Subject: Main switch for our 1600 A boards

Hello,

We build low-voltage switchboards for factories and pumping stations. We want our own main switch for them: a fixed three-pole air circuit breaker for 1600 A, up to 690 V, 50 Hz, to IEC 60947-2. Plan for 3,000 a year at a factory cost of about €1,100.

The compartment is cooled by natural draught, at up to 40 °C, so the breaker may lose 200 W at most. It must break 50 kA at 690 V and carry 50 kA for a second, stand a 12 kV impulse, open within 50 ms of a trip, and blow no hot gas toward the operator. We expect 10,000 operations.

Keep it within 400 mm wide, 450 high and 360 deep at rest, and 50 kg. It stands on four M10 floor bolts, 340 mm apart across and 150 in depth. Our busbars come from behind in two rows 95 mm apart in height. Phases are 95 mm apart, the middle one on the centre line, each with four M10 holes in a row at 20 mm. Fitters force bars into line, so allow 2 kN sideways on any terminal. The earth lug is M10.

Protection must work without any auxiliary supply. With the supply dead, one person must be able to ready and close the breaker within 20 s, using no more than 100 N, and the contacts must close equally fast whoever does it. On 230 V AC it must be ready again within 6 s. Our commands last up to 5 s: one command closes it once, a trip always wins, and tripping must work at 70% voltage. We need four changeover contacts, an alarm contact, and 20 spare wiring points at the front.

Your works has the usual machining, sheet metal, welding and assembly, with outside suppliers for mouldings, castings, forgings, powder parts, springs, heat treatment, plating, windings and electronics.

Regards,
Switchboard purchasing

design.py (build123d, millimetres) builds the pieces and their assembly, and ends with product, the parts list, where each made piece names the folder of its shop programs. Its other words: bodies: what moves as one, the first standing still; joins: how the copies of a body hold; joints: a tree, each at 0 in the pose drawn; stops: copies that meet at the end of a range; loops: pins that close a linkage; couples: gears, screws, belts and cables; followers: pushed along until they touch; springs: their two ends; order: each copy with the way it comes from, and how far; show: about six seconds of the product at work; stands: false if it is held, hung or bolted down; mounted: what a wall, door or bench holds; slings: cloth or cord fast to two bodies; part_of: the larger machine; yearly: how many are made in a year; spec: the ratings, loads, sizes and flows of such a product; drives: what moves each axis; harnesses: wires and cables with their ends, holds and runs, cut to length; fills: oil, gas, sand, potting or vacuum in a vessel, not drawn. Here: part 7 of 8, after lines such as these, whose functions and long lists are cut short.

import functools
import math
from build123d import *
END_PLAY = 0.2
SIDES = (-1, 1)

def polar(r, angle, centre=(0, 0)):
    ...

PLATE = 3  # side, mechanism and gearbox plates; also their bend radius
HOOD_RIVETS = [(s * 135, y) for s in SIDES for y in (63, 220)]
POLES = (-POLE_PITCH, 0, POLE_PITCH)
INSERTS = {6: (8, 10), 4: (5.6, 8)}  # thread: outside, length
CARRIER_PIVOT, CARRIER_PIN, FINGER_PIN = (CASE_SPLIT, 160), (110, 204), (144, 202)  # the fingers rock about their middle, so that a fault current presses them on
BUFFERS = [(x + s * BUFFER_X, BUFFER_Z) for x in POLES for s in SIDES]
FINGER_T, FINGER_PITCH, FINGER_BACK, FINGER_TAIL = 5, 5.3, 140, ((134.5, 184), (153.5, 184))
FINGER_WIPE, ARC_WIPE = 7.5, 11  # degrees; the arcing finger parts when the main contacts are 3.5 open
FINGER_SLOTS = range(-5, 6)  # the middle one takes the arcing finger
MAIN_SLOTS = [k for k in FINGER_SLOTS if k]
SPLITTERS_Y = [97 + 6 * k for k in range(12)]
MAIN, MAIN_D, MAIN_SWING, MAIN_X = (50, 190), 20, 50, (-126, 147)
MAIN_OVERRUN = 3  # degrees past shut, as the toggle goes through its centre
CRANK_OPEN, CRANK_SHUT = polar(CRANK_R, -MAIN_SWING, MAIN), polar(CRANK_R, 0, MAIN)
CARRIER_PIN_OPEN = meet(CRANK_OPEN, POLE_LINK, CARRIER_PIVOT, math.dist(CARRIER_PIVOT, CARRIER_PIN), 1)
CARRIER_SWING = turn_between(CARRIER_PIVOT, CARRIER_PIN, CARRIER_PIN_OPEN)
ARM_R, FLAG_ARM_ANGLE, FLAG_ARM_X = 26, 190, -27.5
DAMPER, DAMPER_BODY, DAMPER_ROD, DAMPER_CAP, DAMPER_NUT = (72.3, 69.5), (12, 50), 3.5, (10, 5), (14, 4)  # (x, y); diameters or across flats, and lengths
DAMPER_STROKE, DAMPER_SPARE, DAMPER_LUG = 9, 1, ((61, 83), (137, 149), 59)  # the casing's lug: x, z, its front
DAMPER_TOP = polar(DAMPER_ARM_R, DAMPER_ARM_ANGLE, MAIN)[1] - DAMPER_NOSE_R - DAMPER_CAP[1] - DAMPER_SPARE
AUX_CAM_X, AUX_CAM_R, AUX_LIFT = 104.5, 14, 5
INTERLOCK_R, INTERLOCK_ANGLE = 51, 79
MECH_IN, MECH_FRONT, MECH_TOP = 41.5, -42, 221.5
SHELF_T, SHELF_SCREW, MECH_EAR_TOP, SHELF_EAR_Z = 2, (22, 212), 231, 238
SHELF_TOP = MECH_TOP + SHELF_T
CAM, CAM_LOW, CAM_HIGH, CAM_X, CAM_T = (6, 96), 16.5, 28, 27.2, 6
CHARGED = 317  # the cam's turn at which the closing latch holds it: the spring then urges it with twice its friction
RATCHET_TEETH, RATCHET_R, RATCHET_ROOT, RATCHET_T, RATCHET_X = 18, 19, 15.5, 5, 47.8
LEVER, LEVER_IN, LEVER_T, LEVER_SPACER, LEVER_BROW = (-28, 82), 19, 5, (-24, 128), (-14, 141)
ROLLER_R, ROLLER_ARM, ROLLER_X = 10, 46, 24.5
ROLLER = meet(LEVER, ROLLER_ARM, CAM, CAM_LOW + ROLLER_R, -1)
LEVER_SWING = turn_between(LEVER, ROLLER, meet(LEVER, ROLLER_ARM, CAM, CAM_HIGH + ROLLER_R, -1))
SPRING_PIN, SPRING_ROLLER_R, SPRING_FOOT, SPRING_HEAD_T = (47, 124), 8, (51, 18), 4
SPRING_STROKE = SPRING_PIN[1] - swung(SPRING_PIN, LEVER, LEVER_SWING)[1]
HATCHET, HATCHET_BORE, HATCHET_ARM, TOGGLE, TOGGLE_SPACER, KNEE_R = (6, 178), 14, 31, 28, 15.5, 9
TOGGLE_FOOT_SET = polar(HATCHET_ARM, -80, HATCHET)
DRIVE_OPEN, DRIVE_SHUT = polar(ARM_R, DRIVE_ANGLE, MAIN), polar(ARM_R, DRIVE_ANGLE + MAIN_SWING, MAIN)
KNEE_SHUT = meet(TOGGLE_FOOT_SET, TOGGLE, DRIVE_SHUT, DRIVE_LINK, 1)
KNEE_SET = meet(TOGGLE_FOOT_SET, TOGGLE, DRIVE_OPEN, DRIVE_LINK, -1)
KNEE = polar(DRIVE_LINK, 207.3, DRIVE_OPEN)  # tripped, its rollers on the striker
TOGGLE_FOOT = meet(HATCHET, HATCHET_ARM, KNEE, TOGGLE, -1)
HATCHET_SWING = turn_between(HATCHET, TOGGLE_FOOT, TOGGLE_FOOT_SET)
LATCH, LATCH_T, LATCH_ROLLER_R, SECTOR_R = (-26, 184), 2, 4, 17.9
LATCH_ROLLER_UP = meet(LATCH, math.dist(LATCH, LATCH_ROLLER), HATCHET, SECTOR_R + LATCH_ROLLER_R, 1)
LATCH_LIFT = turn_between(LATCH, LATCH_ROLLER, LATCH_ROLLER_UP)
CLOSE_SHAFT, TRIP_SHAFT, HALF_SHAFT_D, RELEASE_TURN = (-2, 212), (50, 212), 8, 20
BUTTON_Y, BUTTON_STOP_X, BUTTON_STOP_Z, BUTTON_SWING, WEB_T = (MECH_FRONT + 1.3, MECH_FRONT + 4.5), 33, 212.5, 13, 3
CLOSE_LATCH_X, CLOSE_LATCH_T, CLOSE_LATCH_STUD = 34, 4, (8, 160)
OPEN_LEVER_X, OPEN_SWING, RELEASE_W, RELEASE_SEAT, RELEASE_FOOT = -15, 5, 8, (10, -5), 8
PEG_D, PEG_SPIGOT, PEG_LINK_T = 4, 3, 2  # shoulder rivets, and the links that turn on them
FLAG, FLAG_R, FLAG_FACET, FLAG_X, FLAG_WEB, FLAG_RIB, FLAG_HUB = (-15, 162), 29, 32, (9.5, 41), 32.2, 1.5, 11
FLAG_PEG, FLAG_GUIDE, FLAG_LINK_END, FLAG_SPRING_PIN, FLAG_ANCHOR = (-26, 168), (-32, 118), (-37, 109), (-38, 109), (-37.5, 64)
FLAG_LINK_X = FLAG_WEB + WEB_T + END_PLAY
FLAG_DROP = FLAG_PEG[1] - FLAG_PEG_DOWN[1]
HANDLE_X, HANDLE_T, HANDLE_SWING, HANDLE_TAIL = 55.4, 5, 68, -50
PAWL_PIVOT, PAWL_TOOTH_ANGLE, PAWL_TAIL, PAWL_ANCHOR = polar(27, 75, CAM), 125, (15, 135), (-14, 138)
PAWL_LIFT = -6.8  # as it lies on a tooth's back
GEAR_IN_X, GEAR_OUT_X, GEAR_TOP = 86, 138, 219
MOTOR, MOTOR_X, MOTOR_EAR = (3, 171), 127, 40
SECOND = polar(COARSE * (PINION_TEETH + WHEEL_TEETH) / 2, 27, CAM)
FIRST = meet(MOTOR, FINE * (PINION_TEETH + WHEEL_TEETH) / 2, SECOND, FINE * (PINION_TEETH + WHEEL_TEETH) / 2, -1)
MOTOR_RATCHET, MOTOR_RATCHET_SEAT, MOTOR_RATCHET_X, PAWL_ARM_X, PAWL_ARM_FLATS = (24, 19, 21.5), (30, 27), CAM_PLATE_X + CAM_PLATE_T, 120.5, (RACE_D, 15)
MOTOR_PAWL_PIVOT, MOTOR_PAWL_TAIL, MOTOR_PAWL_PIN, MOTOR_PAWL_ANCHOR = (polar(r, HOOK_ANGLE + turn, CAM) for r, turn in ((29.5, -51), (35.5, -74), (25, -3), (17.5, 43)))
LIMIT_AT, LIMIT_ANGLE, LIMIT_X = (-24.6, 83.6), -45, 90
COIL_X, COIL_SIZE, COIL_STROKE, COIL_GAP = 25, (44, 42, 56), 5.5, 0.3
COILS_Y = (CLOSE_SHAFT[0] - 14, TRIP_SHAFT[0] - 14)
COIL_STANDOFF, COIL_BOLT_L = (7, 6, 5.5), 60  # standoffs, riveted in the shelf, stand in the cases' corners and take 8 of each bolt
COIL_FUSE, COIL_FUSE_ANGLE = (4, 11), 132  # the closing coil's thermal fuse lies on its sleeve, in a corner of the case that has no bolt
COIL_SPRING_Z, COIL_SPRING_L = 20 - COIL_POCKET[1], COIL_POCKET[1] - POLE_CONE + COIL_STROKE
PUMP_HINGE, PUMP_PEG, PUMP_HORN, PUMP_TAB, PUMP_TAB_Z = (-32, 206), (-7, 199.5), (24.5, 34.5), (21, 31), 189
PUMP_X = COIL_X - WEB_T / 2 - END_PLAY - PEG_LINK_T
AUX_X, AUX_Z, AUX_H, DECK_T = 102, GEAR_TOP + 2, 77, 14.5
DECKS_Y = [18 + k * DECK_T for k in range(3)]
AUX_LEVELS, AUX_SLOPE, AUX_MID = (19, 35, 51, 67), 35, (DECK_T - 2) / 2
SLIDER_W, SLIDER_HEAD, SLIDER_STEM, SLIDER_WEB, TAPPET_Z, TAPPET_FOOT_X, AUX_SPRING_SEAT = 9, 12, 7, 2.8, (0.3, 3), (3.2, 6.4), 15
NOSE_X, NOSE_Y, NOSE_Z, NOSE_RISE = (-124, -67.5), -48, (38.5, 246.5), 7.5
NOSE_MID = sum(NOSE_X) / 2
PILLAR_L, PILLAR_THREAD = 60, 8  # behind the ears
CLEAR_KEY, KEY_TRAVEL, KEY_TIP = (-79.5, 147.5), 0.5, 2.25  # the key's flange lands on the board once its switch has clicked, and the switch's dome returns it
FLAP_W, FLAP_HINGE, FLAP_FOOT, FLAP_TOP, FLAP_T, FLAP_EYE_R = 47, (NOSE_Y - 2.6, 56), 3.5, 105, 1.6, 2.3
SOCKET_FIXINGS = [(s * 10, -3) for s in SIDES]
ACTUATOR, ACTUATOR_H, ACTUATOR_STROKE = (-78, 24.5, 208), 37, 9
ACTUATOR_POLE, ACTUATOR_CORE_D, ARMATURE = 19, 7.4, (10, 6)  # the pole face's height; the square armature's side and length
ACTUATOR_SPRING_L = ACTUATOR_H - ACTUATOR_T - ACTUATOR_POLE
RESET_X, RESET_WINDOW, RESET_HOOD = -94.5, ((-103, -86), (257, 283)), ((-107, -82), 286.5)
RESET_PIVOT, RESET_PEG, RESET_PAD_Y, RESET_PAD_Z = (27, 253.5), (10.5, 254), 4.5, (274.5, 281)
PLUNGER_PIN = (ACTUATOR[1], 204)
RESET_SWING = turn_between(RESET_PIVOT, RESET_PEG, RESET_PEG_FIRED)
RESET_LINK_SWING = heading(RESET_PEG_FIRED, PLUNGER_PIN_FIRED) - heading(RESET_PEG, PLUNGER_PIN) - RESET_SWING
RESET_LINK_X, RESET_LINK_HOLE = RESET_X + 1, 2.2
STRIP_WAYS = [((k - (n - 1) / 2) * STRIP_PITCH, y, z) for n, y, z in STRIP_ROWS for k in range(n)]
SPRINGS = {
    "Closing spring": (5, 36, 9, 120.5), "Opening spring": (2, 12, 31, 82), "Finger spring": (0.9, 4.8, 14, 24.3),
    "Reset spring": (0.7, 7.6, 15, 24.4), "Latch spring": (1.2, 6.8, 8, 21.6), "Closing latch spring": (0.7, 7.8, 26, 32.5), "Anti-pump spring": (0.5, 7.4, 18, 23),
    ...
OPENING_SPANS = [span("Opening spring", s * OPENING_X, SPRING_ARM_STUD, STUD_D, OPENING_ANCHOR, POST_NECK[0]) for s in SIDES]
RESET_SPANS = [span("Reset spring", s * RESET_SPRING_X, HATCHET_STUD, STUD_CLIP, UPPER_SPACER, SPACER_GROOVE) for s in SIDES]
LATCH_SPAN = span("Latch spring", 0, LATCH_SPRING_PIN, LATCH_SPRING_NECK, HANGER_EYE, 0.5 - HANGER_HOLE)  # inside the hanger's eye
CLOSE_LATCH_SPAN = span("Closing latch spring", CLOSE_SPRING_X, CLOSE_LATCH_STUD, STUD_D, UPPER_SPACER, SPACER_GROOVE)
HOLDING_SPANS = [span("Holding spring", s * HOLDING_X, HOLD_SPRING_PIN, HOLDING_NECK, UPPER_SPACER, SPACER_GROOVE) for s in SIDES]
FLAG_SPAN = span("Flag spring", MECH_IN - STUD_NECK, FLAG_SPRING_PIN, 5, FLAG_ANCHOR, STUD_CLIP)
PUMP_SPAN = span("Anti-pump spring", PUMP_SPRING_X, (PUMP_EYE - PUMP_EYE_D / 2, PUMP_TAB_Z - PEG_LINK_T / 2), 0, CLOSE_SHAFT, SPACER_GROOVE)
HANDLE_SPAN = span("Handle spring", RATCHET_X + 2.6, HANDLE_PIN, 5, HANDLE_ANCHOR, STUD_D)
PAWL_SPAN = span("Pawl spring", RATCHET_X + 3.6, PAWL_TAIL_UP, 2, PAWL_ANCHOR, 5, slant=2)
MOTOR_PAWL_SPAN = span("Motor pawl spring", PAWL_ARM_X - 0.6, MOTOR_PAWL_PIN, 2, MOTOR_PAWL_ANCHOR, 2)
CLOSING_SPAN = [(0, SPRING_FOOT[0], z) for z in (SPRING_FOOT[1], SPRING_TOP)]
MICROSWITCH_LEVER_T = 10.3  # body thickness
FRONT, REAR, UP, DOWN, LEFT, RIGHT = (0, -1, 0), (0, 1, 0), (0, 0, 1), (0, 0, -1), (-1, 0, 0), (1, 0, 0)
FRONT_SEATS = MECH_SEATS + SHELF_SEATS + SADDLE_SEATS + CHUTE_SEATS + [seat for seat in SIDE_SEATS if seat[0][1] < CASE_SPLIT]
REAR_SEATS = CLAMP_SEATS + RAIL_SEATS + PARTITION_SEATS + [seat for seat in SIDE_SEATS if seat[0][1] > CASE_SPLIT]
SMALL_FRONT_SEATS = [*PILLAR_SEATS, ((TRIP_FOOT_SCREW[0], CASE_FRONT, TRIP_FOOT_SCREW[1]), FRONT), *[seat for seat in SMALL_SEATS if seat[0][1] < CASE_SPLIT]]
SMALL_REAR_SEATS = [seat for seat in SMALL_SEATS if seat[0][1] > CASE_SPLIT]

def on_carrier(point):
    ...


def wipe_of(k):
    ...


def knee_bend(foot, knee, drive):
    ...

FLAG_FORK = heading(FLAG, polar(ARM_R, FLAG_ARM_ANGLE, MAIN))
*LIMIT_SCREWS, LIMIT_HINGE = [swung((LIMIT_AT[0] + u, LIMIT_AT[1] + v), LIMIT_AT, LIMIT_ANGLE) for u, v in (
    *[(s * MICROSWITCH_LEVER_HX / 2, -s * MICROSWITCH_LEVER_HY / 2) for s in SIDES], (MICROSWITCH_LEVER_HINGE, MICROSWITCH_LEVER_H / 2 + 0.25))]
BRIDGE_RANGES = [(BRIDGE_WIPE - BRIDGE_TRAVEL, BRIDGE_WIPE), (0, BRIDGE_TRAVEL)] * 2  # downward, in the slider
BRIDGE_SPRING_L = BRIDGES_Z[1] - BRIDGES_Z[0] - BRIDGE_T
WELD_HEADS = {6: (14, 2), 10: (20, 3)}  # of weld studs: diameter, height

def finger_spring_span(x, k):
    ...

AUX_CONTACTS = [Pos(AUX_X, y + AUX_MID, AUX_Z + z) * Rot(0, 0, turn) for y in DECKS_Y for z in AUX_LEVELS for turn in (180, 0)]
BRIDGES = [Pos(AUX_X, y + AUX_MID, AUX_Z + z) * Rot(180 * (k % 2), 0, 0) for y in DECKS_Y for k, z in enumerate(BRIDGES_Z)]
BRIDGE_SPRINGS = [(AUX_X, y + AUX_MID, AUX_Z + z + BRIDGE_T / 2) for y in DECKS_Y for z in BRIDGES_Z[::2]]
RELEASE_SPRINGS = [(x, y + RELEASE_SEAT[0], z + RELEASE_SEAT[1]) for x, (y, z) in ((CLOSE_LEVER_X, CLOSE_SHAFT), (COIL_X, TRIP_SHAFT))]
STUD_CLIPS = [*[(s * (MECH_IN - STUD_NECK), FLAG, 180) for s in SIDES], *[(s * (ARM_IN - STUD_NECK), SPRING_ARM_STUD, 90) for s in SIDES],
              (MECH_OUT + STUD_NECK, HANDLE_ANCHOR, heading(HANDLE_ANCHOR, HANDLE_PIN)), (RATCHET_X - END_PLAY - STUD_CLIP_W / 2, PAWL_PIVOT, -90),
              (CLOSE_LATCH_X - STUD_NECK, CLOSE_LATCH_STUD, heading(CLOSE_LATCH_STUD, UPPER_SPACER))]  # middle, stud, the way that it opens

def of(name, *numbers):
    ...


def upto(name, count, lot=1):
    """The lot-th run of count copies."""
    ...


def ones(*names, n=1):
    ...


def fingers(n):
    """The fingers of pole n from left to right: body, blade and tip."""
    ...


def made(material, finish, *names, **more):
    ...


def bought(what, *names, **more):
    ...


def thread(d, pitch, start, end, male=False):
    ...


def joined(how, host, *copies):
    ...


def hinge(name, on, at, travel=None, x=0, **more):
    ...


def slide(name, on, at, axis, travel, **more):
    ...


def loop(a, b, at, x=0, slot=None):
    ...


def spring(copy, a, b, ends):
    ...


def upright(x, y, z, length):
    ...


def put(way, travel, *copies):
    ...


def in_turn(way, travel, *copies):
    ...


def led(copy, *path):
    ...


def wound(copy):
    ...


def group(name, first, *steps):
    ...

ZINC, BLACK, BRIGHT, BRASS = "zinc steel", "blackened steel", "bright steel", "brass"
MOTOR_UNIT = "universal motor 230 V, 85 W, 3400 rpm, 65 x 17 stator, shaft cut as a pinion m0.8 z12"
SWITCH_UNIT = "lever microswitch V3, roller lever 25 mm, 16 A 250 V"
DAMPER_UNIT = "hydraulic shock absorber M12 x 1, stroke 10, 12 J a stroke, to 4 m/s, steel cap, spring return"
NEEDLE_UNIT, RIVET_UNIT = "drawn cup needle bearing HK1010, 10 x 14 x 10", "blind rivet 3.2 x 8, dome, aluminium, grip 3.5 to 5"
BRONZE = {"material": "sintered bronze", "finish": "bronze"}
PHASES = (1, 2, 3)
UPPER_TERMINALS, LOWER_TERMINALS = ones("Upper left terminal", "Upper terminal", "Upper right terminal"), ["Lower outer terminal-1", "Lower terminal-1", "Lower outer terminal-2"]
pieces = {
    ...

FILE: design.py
    **made("spring steel", BLACK, *SPRINGS), **made("spring steel", ZINC, "Auxiliary spring"),
    **made("copper winding", "copper", "Coil winding", "Actuator winding", "Transformer winding", "Sensor winding"),
    **made("grain-oriented electrical steel", "grey steel", "Transformer core"),
    **made("PBT-GF30 V0", "black plastic", "Transformer case", "Coil bobbin", "Actuator bobbin"),
    **made("PC V0", "#b4b3ad plastic", "Coil case"),
    **made("PBT-GF30 V0", "#dcd3c6 plastic", "Auxiliary deck"),
    **made("PA6 V0", "#e6e3e0 plastic", "Auxiliary slider", "Auxiliary tappet"),
    **made("PA6", "#d3d5bd plastic", "Interlock block", "Limit cam"),
    **made("PA6-GF30", "#33373f plastic", "Handle grip", "Open button", "Close button", "Opening lever", "Closing lever", "Trip lever"),
    **made("PA6-GF30 V0", "#555b68 plastic", "Terminal strip"),
    **made("PC-ABS V0", "#353a45 plastic", "Trip unit case", "Trip unit back", "Clear key"),
    **made("PC", "#d8324e plastic", "Position flag"),
    **made("PC", "#f3b63a plastic", "Charge flag"),
    **made("PC V0", "clear", "Key flap", "Auxiliary cover"),
    **made("silicone", "#4a5258 plastic", "Keypad"),
    **made("rubber NBR", "black rubber", "Pole buffer"), **made("TPU", "#c98a2b plastic", "Closing buffer"),
    **made("polyester film", "#555b68 plastic", "Strip backing"),
    **made("aramid paper", "#e4d9b0 plastic", "Transformer lid"),
    **made("insulation winding", "#e4d9b0 plastic", "Coil sleeve"),
    **made("FR4", "green plastic", "Display board", "Power board"),
    **bought("ISO4017 M6x12", "Rail bolt", "Mechanism bolt"), **bought("ISO4017 M6x16", "Side bolt"), **bought("ISO4017 M4x12", "Small side bolt"), **bought("ISO10642 M4x10", "Gearbox bolt", finish=ZINC), **bought("ISO4017 M8x16", "Spacer bolt"),
    **{name: {"bought": f"projection weld stud M{d} x {length}, 4.8, projections on top of its head", "material": "mild steel S235", "finish": "steel", "grams": grams,
              "threads": [thread(d, pitch, (0, 0, WELD_HEADS[d][1]), (0, 0, WELD_HEADS[d][1] + length), male=True)]}
       for name, d, pitch, length, grams in (("Earth stud", 10, 1.5, 14, 14.5), ("Bonding stud", 6, 1, 8, 3.9))},
    **bought(f"cross-recessed hexagon bolt GB/T 29.2 M4 x {COIL_BOLT_L}", "Coil bolt", material="steel", finish=ZINC, grams=5.6, threads=[thread(4, 0.7, (0, 0, 0), (0, 0, -COIL_BOLT_L), male=True)]),
    **bought("rivet standoff M4, 7 x 6, serrated spigot 5.5 for sheet 2, threaded through", "Coil standoff", material="steel", finish=ZINC, grams=1.5,
             threads=[thread(4, 0.7, (0, 0, COIL_STANDOFF[1]), (0, 0, -SHELF_T))]),
    **bought("ISO4762 M6x16", "Clamp screw", "Chute screw", finish=ZINC), **bought("ISO4762 M6x20", "Cap screw"),
    **bought("ISO4762 M6x150", "Tie bolt", finish=ZINC), **bought("ISO4762 M8x30", "Shoe screw"),
    **bought("ISO4762 M6x90", "Casing screw", finish=BRASS), **bought("ISO7045 M6x12", "Shelf ear screw", finish=BRASS), **bought("ISO7089 M6", "Shelf washer", finish=BRASS),
    **bought("ISO7045 M6x20", "Ear screw"), **bought("ISO7045 M5x10", "Strip screw"), **bought("ISO7045 M4x6", "Shelf screw"),
    **bought("ISO7045 M4x8", "Bracket screw", finish=BRASS), **bought("ISO7045 M4x10", "Deck foot screw", finish=BRASS), **bought("ISO7045 M4x12", "Horn screw"), **bought("ISO7045 M4x8", "Trip ear screw"),
    **bought(f"male-female hexagon standoff M4 x {PILLAR_L} + {PILLAR_THREAD}, 7 across flats, steel", "Trip pillar", material="steel", finish=BLACK, grams=20,
             threads=[thread(4, 0.7, (0, 0, z), (0, 0, z - PILLAR_THREAD), male=not z) for z in (0, PILLAR_L)]),
    **bought("ISO4762 M4x80", "Trip foot screw", finish=ZINC), **bought("ISO7045 M3x20", "Switch screw"),
    **bought("cross-recessed pan head screw DIN 7985 M3 x 50", "Deck screw", material="steel", finish=ZINC, grams=2.5, threads=[thread(3, 0.5, (0, 0, 0), (0, 0, -50), male=True)]),
    **bought("TAPPING 2.9x6.5", "Display board screw", "Power board screw", "Socket plate screw", "Reset screw"), **bought("TAPPING 2.9x9.5", "Tappet screw", "Trip case screw"),
    **bought("set screw ISO 4026 M3 x 10, self-locking by a nylon patch to DIN 267-28", "Bite screw", material="steel", finish=BLACK, grams=0.4, threads=[thread(3, 0.5, (0, 0, 0), (0, 0, -10), male=True)]),
    **bought("ISO7045 M4x8", "Keeper screw"), **bought("ISO7045 M3x4", "Actuator screw"), **bought("ISO7045 M3x6", "Socket screw"),
    **bought("spring lock washer M6, DIN 127 B, 6.1 x 11.8 x 1.6", "Side lock washer", "Tie lock washer", material=ZINC, finish=ZINC, grams=0.86),
    **bought("spring lock washer M4, DIN 127 B, 4.1 x 7.6 x 0.9", "Bracket lock washer", "Coil lock washer", "Small side lock washer", "Horn lock washer", "Keeper lock washer", material=ZINC, finish=ZINC, grams=0.2),
    **bought("spring lock washer M6, DIN 7980, square section, 6.1 x 9.9 x 1.6", "Clamp lock washer", material=ZINC, finish=ZINC, grams=0.55),
    **bought("conical spring washer M8, DIN 6796, 8.4 x 18 x 2", "Shoe washer", material="spring steel", finish=BLACK, grams=3.1),
    **bought("shim ring DIN 988 8 x 14 x 0.25, stainless", "Finger shim", material="stainless steel 304", finish="stainless steel", grams=0.2),
    **{name: {"bought": f"silver contact rivet 3 x 0.8, shank 1.5 x {shank}, 5 A", "material": "copper, faced with silver-nickel", "finish": "silver", "grams": 0.08, "set": True}
       for name, shank in (("Fixed rivet", 2.5), ("Bridge rivet", 1.5))},
    **bought("ISO4032 M3", "Deck nut"), **bought("ISO4032 M5", "Spacer nut", "Gearbox nut", "Motor nut"), **bought("ISO4032 M6", "Tie nut", "Kicker nut", "Bonding nut"), **bought("ISO7040 M8", "Piston nut"), **bought("ISO4032 M10", "Earth nut", finish=BRASS), **bought("CLINCH M5", "Clinch nut"),
    **bought("ISO7089 M3", "Peg washer", "Reset washer"), **bought("ISO7089 M4", "Coil washer", "Small side washer"), **bought("ISO7089 M5", "Strip washer"), **bought("ISO7089 M6", "Clamp washer", "Side washer", "Tie washer", "Casing washer", "Chute washer", "Cap washer"),
    **bought("ISO7089 M8", "Spacer washer"), **bought("ISO7089 M10", "Earth washer", finish=BRASS), **bought("ISO7089 M12", "Handle washer"),
    **bought("DIN6799 4", "Stud clip"), **bought("DIN6799 5", "Pinion clip"), **bought("DIN6799 7", "Link clip"), **bought("DIN6799 8", "Roller clip"), **bought("DIN6799 9", "Shaft clip"),
    **bought("ISO2338 3x6", "Shelf pin", "Feeler pin"), **bought("hardened dowel pin ISO 8734 4 x 14", "Pawl tooth", material="bearing steel 100Cr6", finish=BRIGHT, grams=1.4),
    **bought("hardened dowel pin ISO 8734 4 x 16", "Knuckle pin", material="bearing steel 100Cr6", finish=BRIGHT, grams=1.6),
    **bought("slotted spring pin ISO 8752 2 x 6", "Flap pin", "Motor pawl pin", material="spring steel", finish=BLACK, grams=0.1),
    **bought("slotted spring pin ISO 8752 2 x 8", "Pawl tail pin", material="spring steel", finish=BLACK, grams=0.13),
    **bought("slotted spring pin ISO 8752 2 x 20", "Plunger pin", material="spring steel", finish=BLACK, grams=0.3),
    **bought("slotted spring pin ISO 8752 2 x 12", "Lever pin", material="spring steel", finish=BLACK, grams=0.2),
    **bought("slotted spring pin ISO 8752 3 x 14", "Reset pivot", material="spring steel", finish=BLACK, grams=0.5),
    **bought("slotted spring pin ISO 8752 3 x 18", "Grip pin", "Bite pin", material="spring steel", finish=BLACK, grams=0.6),
    **bought("slotted spring pin ISO 8752 3 x 24", "Limit cam pin", material="spring steel", finish=BLACK, grams=0.8),
    **{f"Insert M{d}": {"bought": f"knurled press-in insert for thermosets M{d} x {INSERTS[d][1]}", "material": BRASS, "finish": BRASS, "grams": grams,
                        "threads": [thread(d, pitch, (0, 0, 0), (0, 0, -INSERTS[d][1]))]} for d, pitch, grams in ((6, 1, 2.2), (4, 0.7, 0.9))},
    **bought("terminal screw M3 x 5 with captive square washer", "Terminal screw", "Auxiliary screw", material="steel", finish="nickel", grams=0.9, threads=[thread(3, 0.5, (0, 0, 0), (0, 0, -4.2), male=True)]),
    **bought(RIVET_UNIT, "Hood rivet", material="aluminium AlMg3.5", finish="aluminium", grams=0.19, set=True),
    **bought(RIVET_UNIT, "Hood rivet mandrel", material="mild steel", finish=ZINC, grams=0.22),
    **bought("flanged sintered bush 14 x 20 x 14, flange 26 x 3", "Cam bush", grams=19, **BRONZE),
    **bought("flanged polymer bush 20 x 23 x 7, flange 30 x 1.5", "Race bush", material="filled polyamide", finish="#4a4c50 plastic", grams=1.7),
    **bought("flanged polymer bush 14 x 16 x 6, flange 22 x 1", "Output bush", material="filled polyamide", finish="#4a4c50 plastic", grams=0.7),
    **bought("flanged sintered bush 6 x 10 x 10, flange 14 x 2", "Pinion bush", grams=4.3, **BRONZE),
    **bought("wrapped bronze bush 12 x 14 x 5", "Handle bush", material="bronze", finish="bronze", grams=1.8),
    **bought(NEEDLE_UNIT, "Needle bearing cup", material="case-hardened sheet steel", finish=BRIGHT, grams=2.25),
    **bought(NEEDLE_UNIT, "Needle bearing needles", material="bearing steel 100Cr6 needles in a steel cage", finish=BRIGHT, grams=1.84),
    **bought("wrapped bronze bush 20 x 23 x 15", "Hub bush", material="bronze", finish="bronze", grams=13),
    **bought("flanged polymer bush 5 x 7 x 4, flange 11 x 1", "First pinion bush", material="filled polyamide", finish="#4a4c50 plastic", grams=0.2),
    **bought("flexible copper braid, 33 straps of 16 mm2, pressed ends", "Braid", material="copper braid", finish="copper", grams=185),
    **bought(MOTOR_UNIT, "Motor flange", "Motor bridge", material="steel", finish=BLACK, grams=55),
    **bought(MOTOR_UNIT, "Motor stator", material="silicon steel", finish="grey steel", grams=260),
    **bought(MOTOR_UNIT, "Motor field coil", material="copper", finish="#b9aaa6 plastic", grams=25),
    **bought(MOTOR_UNIT, "Motor rotor", material="steel", finish="steel", grams=230),
    **bought(DAMPER_UNIT, "Damper body", material="steel", finish=BLACK, grams=30, threads=[thread(DAMPER_BODY[0], 1, (0, 0, 0), (0, 0, -DAMPER_BODY[1]), male=True)]),
    **bought(DAMPER_UNIT, "Damper rod", material="hardened steel", finish=BRIGHT, grams=5),
    **bought("thin hexagon nut M12 x 1, 14 across flats, 4 high", "Damper nut", material="steel", finish=BLACK, grams=2, threads=[thread(DAMPER_BODY[0], 1, (0, 0, 0), (0, 0, DAMPER_NUT[1]))]),
    **bought(SWITCH_UNIT, "Limit switch", material="pbt", finish="black plastic", grams=6.1),
    **bought(SWITCH_UNIT, "Limit switch lever", material="stainless steel 304", finish="stainless steel", grams=0.8),
    **bought("LED display, four digits 10 mm high, 5 V 0.2 W", "Display", material="epoxy", finish="#1f4048 plastic", grams=6),
    **bought("push-in feed-through terminal block, release buttons beside the entries, 8 ways at 3.5 mm, 300 V 8 A", "Trip socket", material="PA66", finish="black plastic", grams=12,
             threads=[thread(3, 0.5, (*at, 0), (*at, 6)) for at in SOCKET_FIXINGS]),
    **bought("bridge rectifier DB207S, 2 A 1000 V", "Coil rectifier", material="epoxy", finish="black plastic", grams=0.4),
    **bought("one-shot thermal fuse 130 C, 2 A 250 V, ceramic body 4 x 11", "Closing fuse", material="ceramic", finish="#e6e3e0 plastic", grams=0.5),
    **bought("block magnet NdFeB N35H 10 x 5 x 3", "Actuator magnet", material="NdFeB", finish="nickel", grams=1.1),
}

bodies = {
    "frame": ["Rear casing-1"],
    "cam shaft": [*ones("Cam shaft", "Cam stop pin", "Holding ratchet", "Handle ratchet", "Handle washer", "Flag disc", "Coupling disc", "Output shaft", "Output sleeve", "Limit cam", "Limit cam pin"),
                  *ones("Hub bush", "Clutch hub", "Output wheel", "Cam plate", "Motor ratchet", "Pawl arm", "Motor pawl pivot"), "Motor pawl pin-2",
                  *upto("Cam", 2), *upto("Cam sleeve", 2), "Shaft clip-2"],
    "motor pawl": ones("Motor pawl", "Motor pawl pin"),
    "second gear": ["Second pinion-1", "Gear wheel-2"],
    "first gear": ones("First pinion", "Gear wheel", "Pinion clip"),
    "rotor": ["Motor rotor-1"],
    "limit switch": ["Limit switch lever-1"],
    "handle": [*ones("Handle arm", "Handle bush", "Handle grip", "Pawl pivot"), *upto("Grip pin", 2), *upto("Pawl pin", 2), "Stud clip-6"],
    "driving pawl": ones("Driving pawl", "Pawl tail pin"),
    "holding pawl": [*ones("Pawl hub", "Pawl block", "Pawl spacer", "Pawl tooth", "Pawl spring pin"), *upto("Holding pawl", 2)],
    "charging lever": [*upto("Charging lever", 2), *ones("Left lever boss", "Right lever boss", "Striker", "Lever spacer", "Lever cross pin", "Spring pin", "Follower shaft"),
                       *upto("Spring roller", 2), *upto("Needle bearing needles", 2), *upto("Roller clip", 2)],
    **{f"cam roller {n}": ones("Cam roller", "Needle bearing cup", n=n) for n in (1, 2)},
    "spring rod": ones("Spring rod", "Closing spring", "Closing buffer", "Buffer piston", "Piston nut"),
    "latch link": ["Latch link-1", *of("Stud", 6, 7)],
    "toggle": [*upto("Toggle plate", 2), *ones("Toggle spacer", "Knee pin"), *upto("Knee roller", 2), "Link pin-7", *of("Link clip", 7, 8)],
    "knee": ones("Drive link", "Knuckle pin"),
    "main shaft": [*ones("Main shaft", "Auxiliary cam", "Anti-pump arm", "Interlock arm", "Interlock block", "Interlock pin"), *upto("Pole crank", 4), *upto("Middle crank", 2), *upto("Spring arm", 2),
                   *ones("Shaft arm", "Damper arm", "Middle pin"), *of("Stud", 9, 10, 11), *of("Stud clip", 3, 4), *of("Link pin", 4, 5, 6), *of("Link clip", 4, 5, 6)],
    "damper": ["Damper rod-1"],
    "opening latch": [*upto("Opening latch", 2), *ones("Latch spacer", "Latch axle")],
    "latch roller": ["Latch roller-1"],
    "closing latch": ["Closing latch-1", "Stud-8", "Stud clip-7"],
    "closing shaft": ones("Closing shaft", "Closing lever", "Lever pin") + ones("Peg", "Peg washer", n=3),
    "trip shaft": [*ones("Trip shaft", "Trip lever", "Opening lever", "Bite pin"), *of("Lever pin", 2, 3, 4)],
    "close button": ["Close button-1", *ones("Peg", "Peg washer", n=2)],
    "anti-pump link": ["Anti-pump link-1"],
    "open button": ["Open button-1"],
    "closing coil": ["Coil plunger-1"],
    "shunt coil": ["Coil plunger-2"],
    "trip actuator": ones("Actuator plunger", "Plunger pin", "Actuator armature") + upto("Actuator magnet", 2),
    "reset lever": ones("Reset lever", "Reset pin", "Reset washer"),
    "reset link": ["Reset link-1"],
    "position flag": ["Position flag-1"],
    "charge flag": ones("Charge flag", "Peg", "Peg washer"),
    "flag link": ["Flag link-1", "Pawl pin-3", "Feeler pin-1"],
    "auxiliary switch": ["Auxiliary tappet-1", *upto("Auxiliary slider", 3), *upto("Tappet screw", 3), *upto("Bridge spring", len(BRIDGE_SPRINGS))],
    **{f"bridge {n}": [f"Auxiliary bridge-{n}", *upto("Bridge rivet", 2, n)] for n in range(1, len(BRIDGES) + 1)},
    "key flap": ["Key flap-1"],
    "clear key": ["Clear key-1"],
}
for n in PHASES:
    bodies |= {
        f"pole link {n}": [f"Pole link-{n}"],
        f"carrier {n}": [*ones("Carrier", "Finger pin", "Link pin", "Link clip", n=n), *upto("Finger spring", len(FINGER_SLOTS), n), *upto("Finger shim", len(MAIN_SLOTS), n)],
        **{name: [blade, tip] for name, blade, tip in fingers(n)},
    }

REAR_INSERTS = upto("Insert M6", len(REAR_SEATS)) + upto("Insert M4", len(SMALL_REAR_SEATS))
FRONT_INSERTS = [copy for copy in upto("Insert M6", len(REAR_SEATS + FRONT_SEATS)) + upto("Insert M4", len(SMALL_REAR_SEATS + SMALL_FRONT_SEATS)) if copy not in REAR_INSERTS]
SHAFT_PLATES = [*upto("Pole crank", 4), *upto("Middle crank", 2), *upto("Spring arm", 2), *ones("Shaft arm", "Damper arm", "Auxiliary cam", "Interlock arm", "Anti-pump arm")]
joins = [
    *joined("press", "Rear casing-1", *REAR_INSERTS), *joined("press", "Front casing-1", *FRONT_INSERTS, *upto("Pole buffer", len(BUFFERS))),
    *joined("weld", "Main shaft-1", *SHAFT_PLATES),  # MAG, in a jig
    *joined("weld", "Left side plate-1", "Earth stud-1", *upto("Bonding stud", 2)), ["Bonding stud-3", "Right side plate-1", "weld"], ["Bonding stud-4", "Hood-1", "weld"],  # projection welded, before the powder coat
    *joined("press", "Shelf-1", *upto("Coil standoff", 4)),
    ["Interlock pin-1", "Interlock arm-1", "press"], *[[f"Stud-{n}", arm, "press"] for n, arm in enumerate([*upto("Spring arm", 2), "Shaft arm-1"], 9)],
    *joined("press", "Right mechanism plate-1", *upto("Stud", 4), "Cam bush-2"), *joined("press", "Left mechanism plate-1", "Stud-5", "Cam bush-1"), *joined("press", "Shelf-1", *upto("Shelf pin", 2)),
    *joined("stake", "Right mechanism plate-1", *ones("Lower spacer", "Upper spacer"), *of("Post", 2, 3, 4)), ["Post-1", "Left mechanism plate-1", "stake"],
    *[[f"Peg-{n}", host, "stake"] for n, host in enumerate(ones("Charge flag", "Close button", "Closing lever"), 1)],
    *joined("press", "Latch link-1", *of("Stud", 6, 7)), ["Stud-8", "Closing latch-1", "press"], ["Cam stop pin-1", "Cam-2", "press"], ["Knuckle pin-1", "Drive link-1", "press"],
    ["Lever pin-1", "Closing shaft-1", "press"], *joined("press", "Trip shaft-1", *of("Lever pin", 2, 3, 4), "Bite pin-1"),
    *joined("press", "Flag link-1", "Pawl pin-3", "Feeler pin-1"), ["Pawl tail pin-1", "Driving pawl-1", "press"],
    *joined("press", "Handle arm-1", "Handle bush-1", *upto("Grip pin", 2), *upto("Pawl pin", 2)), ["Pawl pivot-1", "Handle arm-1", "stake"],
    *joined("stake", "Outer gear plate-1", *upto("Gear spacer", 3), *upto("Motor post", 2), *upto("Gearbox collar", 3), "Pawl lifter-1"),
    *joined("press", "Outer gear plate-1", *upto("Pinion bush", 2), "Output bush-1"), *joined("press", "Inner gear plate-1", "Pinion bush-3", "Race bush-1", "First pinion bush-1"),
    ["Gear wheel-1", "First pinion-1", "press"], ["Gear wheel-2", "Second pinion-1", "press"], *joined("press", "Clutch hub-1", *ones("Output wheel", "Hub bush")),
    ["Left lever boss-1", "Charging lever-1", "press"], ["Right lever boss-1", "Charging lever-2", "press"], ["Pawl block-1", "Pawl hub-1", "press"],
    *joined("glue", "Clutch hub-1", *ones("Cam plate", "Motor ratchet")),  # retaining compound; the flats carry the torque
    ["Motor pawl pivot-1", "Pawl arm-1", "stake"], ["Motor pawl pin-1", "Motor pawl-1", "press"], ["Motor pawl pin-2", "Pawl arm-1", "press"],
    ["Limit cam pin-1", "Output shaft-1", "press"], ["Spring sleeve-1", "Spring base-1", "press"], ["Spring hanger-1", "Shelf-1", "rests"],
    *[[f"Fixed rivet-{n}", f"Auxiliary contact-{n}", "stake"] for n in range(1, len(AUX_CONTACTS) + 1)],
    *[join for n in range(1, len(BRIDGES) + 1) for join in joined("stake", f"Auxiliary bridge-{n}", *upto("Bridge rivet", 2, n))],
    ["Closing fuse-1", "Coil sleeve-1", "glue"],  # soldered in series with the rectifier; its leads aren't drawn
    ["Display-1", "Display board-1", "solder"], ["Reset pivot-1", "Reset bracket-1", "press"], ["Reset pin-1", "Reset lever-1", "press"], *joined("press", "Trip unit case-1", *upto("Flap pin", 2)),
    ["Actuator core-1", "Actuator frame-1", "stake"], ["Actuator frame-1", "Actuator end plate-1", "stake"],
    *[[f"Hood rivet mandrel-{n}", f"Hood rivet-{n}", "crimp"] for n in range(1, len(HOOD_RIVETS) + 1)],
    *joined("glue", "Actuator armature-1", *upto("Actuator magnet", 2)), *joined("press", "Actuator plunger-1", *ones("Plunger pin", "Actuator armature")),
    *joined("press", "Hood-1", *upto("Clinch nut", 2)), *joined("snap", "Terminal strip-1", *upto("Strip tag", len(STRIP_WAYS))),
]
for n in (1, 2):
    joins += [
        *joined("press", f"Holding pawl-{n}", *ones("Pawl hub", "Pawl spacer", "Pawl tooth", "Pawl spring pin")),
        *joined("press", f"Charging lever-{n}", *ones("Lever spacer", "Lever cross pin", "Spring pin", "Follower shaft")), [f"Needle bearing cup-{n}", f"Cam roller-{n}", "press"],
        *joined("press", f"Opening latch-{n}", *ones("Latch spacer", "Latch axle")), ["Toggle spacer-1", f"Toggle plate-{n}", "press"],
        [f"Coil core-{n}", f"Coil base-{n}", "stake"], [f"Coil tube-{n}", f"Coil yoke-{n}", "press"], [f"Coil tube-{n}", f"Coil pole ring-{n}", "press"],
        *joined("glue", f"Coil sleeve-{n}", *ones("Coil bobbin", "Coil rectifier", n=n)),  # the rectifier is soldered between the leads and the winding's sleeved ends; its pins aren't drawn
    ]
for n in PHASES:  # contacts and tips are resistance brazed with silver solder; every finger is resistance welded to its strap, though only the arcing finger is listed
    joins += [
        [f"Fixed contact-{n}", UPPER_TERMINALS[n - 1], "solder"], [f"Horn pad-{n}", f"Arc horn-{n}", "solder"],
        *[[tip, blade, "solder"] for _, blade, tip in fingers(n)], *joined("weld", f"Braid-{n}", *ones("Braid shoe", "Arcing finger", n=n)),
        *joined("glue", f"Transformer case-{n}", f"Transformer winding-{n}", f"Transformer lid-{n}", "Rear casing-1"), [f"Sensor winding-{n}", f"Transformer winding-{n}", "glue"], [f"Arc barrier-{n}", f"Chute body-{n}", "glue"],
    ]

# The toggle has two freedoms: the latch link (0 tripped, HATCHET_SWING set) and the bend of its knee.
KNEE_FOLDED = knee_bend(TOGGLE_FOOT_SET, KNEE_SET, DRIVE_OPEN) - knee_bend(TOGGLE_FOOT, KNEE, DRIVE_OPEN)
KNEE_LOCKED = knee_bend(TOGGLE_FOOT_SET, KNEE_SHUT, DRIVE_SHUT) - knee_bend(TOGGLE_FOOT, KNEE, DRIVE_OPEN)
joints = [
    hinge("cam shaft", "frame", CAM, after={"closing coil": COIL_STROKE}),  # one turn charges the spring and lets it go
    hinge("second gear", "frame", SECOND, x=GEAR_OUT_X), hinge("first gear", "frame", FIRST, x=GEAR_OUT_X), hinge("rotor", "frame", MOTOR, x=MOTOR_X),
    hinge("motor pawl", "cam shaft", MOTOR_PAWL_PIVOT, [-14, 1], MOTOR_RATCHET_X + PLATE / 2),
    hinge("limit switch", "frame", LIMIT_HINGE, [-6.8, 0], LIMIT_X + MICROSWITCH_LEVER_T / 2),
    hinge("handle", "frame", CAM, [0, HANDLE_SWING], HANDLE_X),
    hinge("driving pawl", "handle", PAWL_PIVOT, [-12 - PAWL_LIFT, 2.5 - PAWL_LIFT], RATCHET_X),
    hinge("holding pawl", "frame", LEVER, [-4.5, 3]),
    hinge("charging lever", "frame", LEVER, [LEVER_SWING - 0.3, 0]),
    *[hinge(f"cam roller {n}", "charging lever", ROLLER, x=s * (ROLLER_X + 5)) for n, s in enumerate(SIDES, 1)],
    slide("spring rod", "frame", [0, *SPRING_FOOT], DOWN, [0, round(SPRING_STROKE) + 1]),
    hinge("latch link", "frame", HATCHET, [0, HATCHET_SWING], after={"cam shaft": CHARGED, "main shaft": 0}),
    hinge("toggle", "latch link", TOGGLE_FOOT),
    hinge("knee", "toggle", KNEE, [KNEE_LOCKED, KNEE_FOLDED], after={"cam shaft": CHARGED, "latch link": HATCHET_SWING}, holds_by="load"),
    hinge("main shaft", "frame", MAIN, [0, MAIN_SWING + MAIN_OVERRUN], after={"cam shaft": CHARGED, "latch link": HATCHET_SWING}),
    slide("damper", "frame", [*DAMPER, DAMPER_TOP], UP, [0, DAMPER_STROKE]),
    hinge("opening latch", "frame", LATCH, [-LATCH_LIFT, 0.3]), hinge("latch roller", "opening latch", LATCH_ROLLER_UP),
    hinge("closing latch", "frame", HATCHET, [0, 5], CLOSE_LATCH_X),
    hinge("closing shaft", "frame", CLOSE_SHAFT, [0, RELEASE_TURN + 2]),
    hinge("trip shaft", "frame", TRIP_SHAFT, [0, RELEASE_TURN + 2]),
    hinge("close button", "frame", LATCH, [-BUTTON_SWING, 0], COIL_X),
    hinge("anti-pump link", "close button", PUMP_HINGE, [-10.6, BUTTON_SWING], PUMP_X),
    hinge("open button", "frame", LATCH, [-OPEN_SWING, 0], OPEN_LEVER_X),
    slide("closing coil", "frame", [COIL_X, COILS_Y[0], SHELF_TOP + 30], DOWN, [0, COIL_STROKE]),
    slide("shunt coil", "frame", [COIL_X, COILS_Y[1], SHELF_TOP + 30], DOWN, [0, COIL_STROKE]),
    slide("trip actuator", "frame", ACTUATOR, DOWN, [0, ACTUATOR_STROKE]),
    hinge("reset lever", "frame", RESET_PIVOT, [0, RESET_SWING], x=RESET_X), hinge("reset link", "reset lever", RESET_PEG, [RESET_LINK_SWING, 0], RESET_LINK_X),
    hinge("position flag", "frame", FLAG, x=-FLAG_WEB),
    hinge("charge flag", "frame", FLAG, [0, FLAG_FACET + 1], FLAG_WEB),
    slide("flag link", "frame", [FLAG_LINK_X + PEG_LINK_T / 2, *FLAG_GUIDE], DOWN, [0, FLAG_DROP]),
    slide("auxiliary switch", "frame", [AUX_X, DECKS_Y[1], AUX_Z], UP, [0, AUX_LIFT]),
    slide("clear key", "frame", (CLEAR_KEY[0], NOSE_Y, CLEAR_KEY[1]), REAR, [-END_PLAY, KEY_TRAVEL], holds_by="hand"),
    hinge("key flap", "frame", FLAP_HINGE, [0, 183], NOSE_MID, holds_by=["Key flap-1", "Trip unit case-1"]),
]
loops = [
    loop("knee", "main shaft", DRIVE_OPEN),
    loop("position flag", "main shaft", polar(ARM_R, FLAG_ARM_ANGLE, MAIN), -FLAG_WEB - 1.5, FLAG_FORK),
    loop("reset link", "trip actuator", PLUNGER_PIN, RESET_LINK_X + 1),
]
followers = [
    {"joint": "charging lever", "between": ["Cam roller-2", "Cam-2"], "toward": 1},
    {"joint": "spring rod", "between": ["Spring rod-1", "Spring roller-1"], "toward": -1},
    {"joint": "holding pawl", "between": ["Pawl tooth-1", "Holding ratchet-1"], "toward": -1},
    {"joint": "driving pawl", "between": ["Driving pawl-1", "Handle ratchet-1"], "toward": 1},
    {"joint": "motor pawl", "between": ["Motor pawl-1", "Motor ratchet-1", "Pawl lifter-1"], "toward": 1},
    {"joint": "limit switch", "between": ["Limit switch lever-1", "Limit cam-1"], "toward": 1},
    {"joint": "damper", "between": ["Damper rod-1", "Damper arm-1"], "toward": 1},
    {"joint": "flag link", "between": ["Feeler pin-1", "Flag disc-1"], "toward": 1},
    {"joint": "charge flag", "between": ["Peg-1", "Flag link-1"], "toward": 1},
    {"joint": "opening latch", "between": ["Latch roller-1", "Latch link-1"], "toward": -1},
    {"joint": "closing latch", "between": ["Closing latch-1", "Cam stop pin-1"], "toward": -1},
    {"joint": "close button", "between": ["Close button-1", "Coil plunger-1"], "toward": 1},
    {"joint": "trip shaft", "between": ["Opening lever-1", "Coil plunger-2", "Open button-1", "Trip lever-1", "Actuator plunger-1"], "toward": -1},  # any of the three turns it
    {"joint": "anti-pump link", "between": ["Anti-pump link-1", "Opening lever-1", "Anti-pump arm-1"], "toward": 1},
    {"joint": "closing shaft", "between": ["Peg-3", "Anti-pump link-1"], "toward": -1},
    {"joint": "auxiliary switch", "between": ["Auxiliary tappet-1", "Auxiliary cam-1"], "toward": -1},
]

springs = [
    spring("Closing spring-1", "frame", "spring rod", CLOSING_SPAN),
    spring("Anti-pump spring-1", "anti-pump link", "closing shaft", PUMP_SPAN), spring("Motor pawl spring-1", "motor pawl", "cam shaft", MOTOR_PAWL_SPAN),
    spring("Latch spring-1", "opening latch", "frame", LATCH_SPAN), spring("Closing latch spring-1", "closing latch", "frame", CLOSE_LATCH_SPAN),
    spring("Flag spring-1", "flag link", "frame", FLAG_SPAN), spring("Handle spring-1", "handle", "frame", HANDLE_SPAN), spring("Pawl spring-1", "driving pawl", "handle", PAWL_SPAN),
    spring("Actuator spring-1", "trip actuator", "frame", upright(*ACTUATOR[:2], ACTUATOR[2] + ACTUATOR_POLE, ACTUATOR_SPRING_L)),
    *[spring(f"Opening spring-{n}", "main shaft", "frame", ends) for n, ends in enumerate(OPENING_SPANS, 1)],
    *[spring(f"Reset spring-{n}", "latch link", "frame", ends) for n, ends in enumerate(RESET_SPANS, 1)],
    *[spring(f"Holding spring-{n}", "holding pawl", "frame", ends) for n, ends in enumerate(HOLDING_SPANS, 1)],
    *[spring(f"Release spring-{n}", body, "frame", upright(*at, MECH_TOP - at[2])) for n, body, at in zip((1, 2), ("closing shaft", "trip shaft"), RELEASE_SPRINGS)],
    *[spring(f"Coil spring-{n}", "frame", body, upright(COIL_X, y, SHELF_TOP + COIL_SPRING_Z, COIL_SPRING_L)) for n, body, y in zip((1, 2), ("closing coil", "shunt coil"), COILS_Y)],
    *[spring(f"Auxiliary spring-{n}", "auxiliary switch", "frame", upright(AUX_X, y + AUX_MID, AUX_Z + TAPPET_Z[1], AUX_SPRING_SEAT - TAPPET_Z[1])) for n, y in enumerate(DECKS_Y, 1)],
    *[spring(f"Bridge spring-{n}", f"bridge {2 * n - 1}", f"bridge {2 * n}", upright(*at, BRIDGE_SPRING_L)) for n, at in enumerate(BRIDGE_SPRINGS, 1)],
]
for n, (place, travel) in enumerate(zip(BRIDGES, BRIDGE_RANGES * len(DECKS_Y)), 1):
    joints.append(slide(f"bridge {n}", "auxiliary switch", tuple(place.position), DOWN, travel))
    followers.append({"joint": f"bridge {n}", "between": [f"Bridge rivet-{2 * n}", f"Fixed rivet-{2 * n}"], "toward": 1 if n % 2 else -1})
for n, x in zip(PHASES, POLES):
    joints += [hinge(f"pole link {n}", "main shaft", CRANK_OPEN, x=x), hinge(f"carrier {n}", "frame", CARRIER_PIVOT, x=x)]
    loops.append(loop(f"pole link {n}", f"carrier {n}", CARRIER_PIN_OPEN, x))
    for k, (name, _, tip), copy in zip(FINGER_SLOTS, fingers(n), upto("Finger spring", len(FINGER_SLOTS), n)):
        joints.append(hinge(name, f"carrier {n}", on_carrier(FINGER_PIN), [0, wipe_of(k) + 2.5], x + k * FINGER_PITCH))
        followers.append({"joint": name, "between": [tip, f"Fixed contact-{n}" if k else f"Horn pad-{n}"], "toward": -1})
        springs.append(spring(copy, f"carrier {n}", name, finger_spring_span(x, k)))


def pressed_in(copies, seats):
    ways = dict.fromkeys(way for _, way in seats)
    return [put(way, 80, *[copy for copy, seat in zip(copies, seats) if seat[1] == way]) for way in ways]


def pole_groups(n):
    _, blades, tips = zip(*fingers(n))
    behind, above = (0, *polar(1, CARRIER_SWING)), (0, *polar(1, CARRIER_SWING - FINGER_WIPE + 90))
    return [
        group(f"sensor {n}", f"Sensor former-{n}", wound(f"Sensor winding-{n}")),
        group(f"core {n}", f"Transformer core-{n}", wound(f"Transformer winding-{n}"), put(REAR, 40, f"Transformer case-{n}"), put(FRONT, 20, f"@sensor {n}"), put(FRONT, 10, f"Transformer lid-{n}")),
        group(f"upper terminal {n}", UPPER_TERMINALS[n - 1], put(FRONT, 20, f"Fixed contact-{n}")),
        group(f"finger set {n}", f"Braid shoe-{n}", put(UP, 20, f"Braid-{n}"), *[put(above, 20, *blades[k::2]) for k in (0, 1)], *[put(behind, 30, *tips[k::2]) for k in (0, 1)],
              put(behind, 30, *upto("Finger shim", len(MAIN_SLOTS), n))),
        group(f"horn {n}", f"Arc horn-{n}", put(FRONT, 20, f"Horn pad-{n}")),
        group(f"moving pole {n}", f"Carrier-{n}", put(behind, 50, *upto("Finger spring", len(FINGER_SLOTS), n)), put(behind, 60, f"@finger set {n}"), put(LEFT, 80, f"Finger pin-{n}"),
              put(FRONT, 40, f"Pole link-{n}"), put(LEFT, 60, f"Link pin-{n}"), put(FRONT, 50, f"Link clip-{n}")),
        group(f"chute {n}", f"Chute body-{n}", put(UP, 80, *upto("Splitter", len(SPLITTERS_Y), n), *ones("Front runner", "Rear runner", n=n)), put(UP, 30, f"Chute baffle-{n}"), put(REAR, 10, f"Arc barrier-{n}")),
    ]


def coil_groups(n):
    return [
        group(f"bobbin {n}", f"Coil bobbin-{n}", wound(f"Coil winding-{n}"), wound(f"Coil sleeve-{n}"), put(REAR, 20, f"Coil rectifier-{n}"),
              *([put((*polar(1, COIL_FUSE_ANGLE), 0), 20, "Closing fuse-1")] if n == 1 else [])),
        group(f"coil base {n}", f"Coil base-{n}", put(UP, 20, f"Coil core-{n}")),
        group(f"coil {n}", f"Coil yoke-{n}", put(UP, 70, f"Coil tube-{n}"), *in_turn(DOWN, 70, f"Coil pole ring-{n}", f"@bobbin {n}", *ones("Coil plunger", "Coil spring", n=n), f"@coil base {n}"), put(UP, 70, f"Coil case-{n}")),
    ]


def deck_groups(n):
    contacts, bridges = range(8 * n - 7, 8 * n + 1), range(4 * n - 3, 4 * n + 1)
    return [
        *[group(f"contact {k}", f"Auxiliary contact-{k}", put(DOWN if (k - 1) // 2 % 2 else UP, 10, f"Fixed rivet-{k}")) for k in contacts],
        *[group(f"bridge {k}", f"Auxiliary bridge-{k}", put(DOWN if k % 2 else UP, 10, *upto("Bridge rivet", 2, k))) for k in bridges],
        *[group(f"bridge pair {k // 2}", f"@bridge {k - 1}", *in_turn(UP, 10, f"Bridge spring-{k // 2}", f"@bridge {k}")) for k in bridges[1::2]],
        group(f"slider {n}", f"Auxiliary slider-{n}", *in_turn(REAR, 20, *[f"@bridge pair {k // 2}" for k in bridges[1::2]]), put(DOWN, 20, f"Auxiliary spring-{n}")),
        group(f"deck {n}", f"Auxiliary deck-{n}", *in_turn(FRONT, 20, *[f"@contact {k}" for k in contacts], f"@slider {n}"),
              *[put((s * math.sin(math.radians(AUX_SLOPE)), 0, math.cos(math.radians(AUX_SLOPE))), 40, *upto("Auxiliary screw", 8, n)[k::2]) for k, s in enumerate(SIDES)]),
    ]


# The mechanism's bolts, and the nuts and bolts of spacers, spring rod, kicker pin, motor and gearbox, are set with a medium thread locker.
# Latches, half shafts, cams, pins and gears are greased.
order = [
    *[step for n in PHASES for step in pole_groups(n) + deck_groups(n)], *coil_groups(1), *coil_groups(2),
    group("front casing", "Front casing-1", *pressed_in(FRONT_INSERTS, FRONT_SEATS + SMALL_FRONT_SEATS), put(REAR, 80, *upto("Pole buffer", len(BUFFERS)))),
    group("main shaft", "Main shaft-1", *in_turn(LEFT, 140, "Middle crank-1", "Shaft arm-1", "Spring arm-1", "Pole crank-2", "Pole crank-1"),
          *in_turn(RIGHT, 160, "Middle crank-2", "Anti-pump arm-1", "Spring arm-2", "Damper arm-1", "Pole crank-3", "Pole crank-4", "Auxiliary cam-1", "Interlock arm-1"),
          put((0, *polar(1, INTERLOCK_ANGLE)), 50, "Interlock block-1"), put(RIGHT, 20, "Interlock pin-1")),
    group("toggle", "Drive link-1", put(LEFT, 30, "Knuckle pin-1"), *in_turn(LEFT, 40, "Toggle plate-1", "Knee roller-1", "Knee pin-1"), *in_turn(RIGHT, 30, "Toggle spacer-1", "Toggle plate-2", "Knee roller-2"), put(DOWN, 30, "Link clip-8")),
    group("shaft and toggle", "@main shaft", put(DOWN, 40, "@toggle"), led("Link pin-6", (-20, 0, 0), (0, 0, -40)), put(DOWN, 40, "Link clip-6"),
          led("Stud-9", (5, 0, 0), (0, 0, -40)), led("Stud-10", (-5, 0, 0), (0, 0, -40)), led("Stud-11", (-5, 0, 0), (0, -60, 0)), put(DOWN, 30, *of("Stud clip", 3, 4))),
    group("closing latch", "Latch link shaft-1", put(RIGHT, 20, "Closing latch-1"), put(LEFT, 90, "Stud-8"), put(FRONT, 30, "Shaft clip-1")),
    group("charge flag", "Charge flag-1", put(LEFT, 40, "Peg washer-1"), *in_turn(RIGHT, 20, "Flag link-1", "Peg-1"), put(LEFT, 20, "Pawl pin-3", "Feeler pin-1")),
    group("cam shaft", "Cam shaft-1", *in_turn(RIGHT, 70, "Cam-2", "Cam stop pin-1")),
    *[group(f"roller {n}", f"Cam roller-{n}", put(LEFT, 20, *ones("Needle bearing cup", "Needle bearing needles", n=n))) for n in (1, 2)],
    group("left lever", "Charging lever-1", put(LEFT, 20, "Left lever boss-1")),
    group("lever", "Charging lever-2", put(RIGHT, 20, "Right lever boss-1"), put(LEFT, 40, *ones("Follower shaft", "Lever spacer", "Lever cross pin", "Spring pin")), put(LEFT, 60, "Spring roller-2"),
          put(RIGHT, 30, "@roller 2"), put(DOWN, 40, "Roller clip-2")),
    group("holding pawl", "Holding pawl-2", *in_turn(LEFT, 50, *ones("Pawl hub", "Pawl block", "Pawl spacer", "Pawl tooth", "Pawl spring pin"))),
    group("closing spring", "Spring base-1", put(DOWN, 100, "Spring sleeve-1"), *in_turn(UP, 100, "Closing spring-1", "Spring rod-1"), *in_turn(DOWN, 80, *ones("Closing buffer", "Buffer piston", "Piston nut"))),  # under a press
    group("latch link", "Latch link-1", put(RIGHT, 20, "Stud-6")),
    group("opening latch", "Opening latch-2", *in_turn(LEFT, 20, *ones("Latch spacer", "Latch axle", "Latch roller"))),
    group("closing link", "Closing lever-1", put(LEFT, 20, "Peg washer-3"), *in_turn(RIGHT, 30, "Anti-pump link-1", "Peg-3"), put(FRONT, 40, "Close button-1"), put(RIGHT, 5, "Peg washer-2"), put(LEFT, 30, "Peg-2"),
          put(LEFT, 100, "Closing shaft-1"), put(REAR, 30, "Lever pin-1"), put(UP, 40, "Anti-pump spring-1")),
    group("trip shaft", "Trip shaft-1", put(RIGHT, 70, "Opening lever-1"), put(UP, 30, *of("Lever pin", 2, 3)), put(FRONT, 30, "Bite pin-1")),
    group("left plate", "Left mechanism plate-1", put(RIGHT, 20, "Stud-5", "Post-1"), put(RIGHT, 30, "Position flag-1"), put(REAR, 100, "Stud clip-1")),
    group("shelf", "Shelf-1", put(UP, 20, *upto("Coil standoff", 4)), put(UP, 20, *upto("Shelf pin", 2), "Bite screw-1")),
    group("mechanism", "Right mechanism plate-1", put(LEFT, 20, *upto("Stud", 3), "Post-2", *ones("Lower spacer", "Upper spacer", "Kicker pin")), put(RIGHT, 40, "Stud-4", *of("Post", 3, 4), "Cam bush-2", "Kicker nut-1"),
          *in_turn(LEFT, 120, "Flag disc-1", "@charge flag"), led("Stud clip-2", (0, 12, 0), (-100, 0, 0)), put(LEFT, 120, "Pivot shaft-1"),
          *in_turn(LEFT, 140, "Flag spring-1", "@closing latch", "Closing latch spring-1"), put((0, *polar(1, STUD_CLIPS[-1][2] + 180)), 80, "Stud clip-7"),
          *in_turn(LEFT, 140, "@cam shaft", "@lever", "Cam sleeve-2", "Reset spring-2", "Holding spring-2", "@holding pawl",
                   "Holding ratchet-1", "Holding pawl-1", "Cam sleeve-1", "Holding spring-1", "@closing spring", "Spring roller-1", "@closing link", "Latch shaft-1", "@opening latch", "@latch link", "Opening latch-1"),
          *in_turn(LEFT, 100, "Stud-7", "Latch link sleeve-1"), put(REAR, 120, "@shaft and toggle"), led("@trip shaft", (-3.3, 0, 0), (0, 60, 0)), put(LEFT, 160, "Link pin-7"), put((0, *polar(1, 160)), 60, "Link clip-7"),
          *in_turn(LEFT, 170, "Striker-1", "Reset spring-1", "Open button-1", "@left lever", "Cam-1", "@roller 1"), put(DOWN, 90, "Roller clip-1"),
          led("@left plate", (-36.9, 0, 0), (0, -140, 0)), put(LEFT, 100, "Cam bush-1", "Spacer washer-1", "Spacer nut-1"), put(LEFT, 100, "Spacer bolt-1"),
          put(REAR, 60, *upto("Opening spring", 2)), put(UP, 100, "Latch spring-1", *upto("Release spring", 2)), *in_turn(UP, 60, "@shelf", "Spring hanger-1"), put(LEFT, 100, "Shelf screw-1"), put(RIGHT, 130, "Shelf screw-2"),
          led("Trip lever-1", (-9, 0, 0), (0, 0, 60)), put(UP, 60, "Lever pin-4")),
    group("handle", "Handle arm-1", *in_turn(LEFT, 30, "Handle bush-1", "Pawl pivot-1", "Driving pawl-1", "Pawl tail pin-1", *upto("Pawl pin", 2)), *in_turn(UP, 160, "Stud clip-6", "Pawl spring-1")),
    {"group": "damper", "steps": [{"put": ones("Damper body", "Damper rod")}, *in_turn(DOWN, 60, *of("Damper nut", 2, 1))]},
    group("first gear", "First pinion-1", put(RIGHT, 30, "Gear wheel-1")),
    group("second gear", "Second pinion-1", put(RIGHT, 40, "Gear wheel-2")),
    group("output wheel", "Clutch hub-1", *in_turn(LEFT, 30, "Output wheel-1", "Hub bush-1"), *in_turn(RIGHT, 20, "Cam plate-1", "Motor ratchet-1")),
    group("motor pawl", "Pawl arm-1", *in_turn(LEFT, 20, "Motor pawl pivot-1", "Motor pawl pin-2", "Motor pawl spring-1", "Motor pawl-1", "Motor pawl pin-1")),
    group("motor clutch", "@output wheel", put(RIGHT, 20, "@motor pawl")),
    group("inner plate", "Inner gear plate-1", put(RIGHT, 20, "Pinion bush-3"), put(LEFT, 20, "Race bush-1", "First pinion bush-1"), put(RIGHT, 20, "Switch insulator-1"), put(RIGHT, 20, *ones("Limit switch", "Limit switch lever")),
          put(RIGHT, 20, "Switch insulator-2"), put(RIGHT, 30, *upto("Switch screw", 2))),
    group("motor drive", "Outer gear plate-1", put(LEFT, 40, *upto("Gear spacer", 3), *upto("Motor post", 2), *upto("Pinion bush", 2), "Pawl lifter-1"), put(RIGHT, 20, "Output bush-1", *upto("Gearbox collar", 3)),
          put(LEFT, 90, "@first gear"), put(FRONT, 80, "Pinion clip-1"), put(LEFT, 90, *ones("Motor flange", "Motor bridge", "Motor stator", "Motor rotor"), *upto("Motor field coil", 4)), put(LEFT, 80, *upto("Motor nut", 2)),
          *in_turn(LEFT, 100, "@second gear", "Output sleeve-1"), led("@motor clutch", (0, -3.5, -2), (-100, 0, 0)),
          *in_turn(LEFT, 100, "Limit cam-1", "@inner plate"), put(LEFT, 40, *upto("Gearbox nut", 3)), put(LEFT, 100, "Output shaft-1"), put(REAR, 100, "Limit cam pin-1"), put(LEFT, 30, "Coupling disc-1")),
    group("auxiliary switch", "@deck 3", *in_turn(FRONT, 20, "@deck 2", "@deck 1", "Auxiliary cover-1"), put(FRONT, 60, *upto("Deck screw", 4)), put(REAR, 20, *upto("Deck nut", 4)),
          put(DOWN, 40, "Auxiliary tappet-1"), put(DOWN, 40, *upto("Tappet screw", 3)), put(DOWN, 40, "Auxiliary bracket-1"), put(UP, 100, *upto("Deck foot screw", 4))),
    group("armature", "Actuator armature-1", put(LEFT, 10, "Actuator magnet-1"), put(RIGHT, 10, "Actuator magnet-2")),
    group("actuator bobbin", "Actuator bobbin-1", wound("Actuator winding-1"), put(RIGHT, 30, "@armature"), *in_turn(DOWN, 50, "Actuator plunger-1", "Actuator end plate-1"), put(UP, 60, "Actuator spring-1")),
    group("reset lever", "Reset lever-1", *in_turn(DOWN, 20, "Reset washer-1", "Reset link-1"), put(LEFT, 20, "Reset pin-1")),
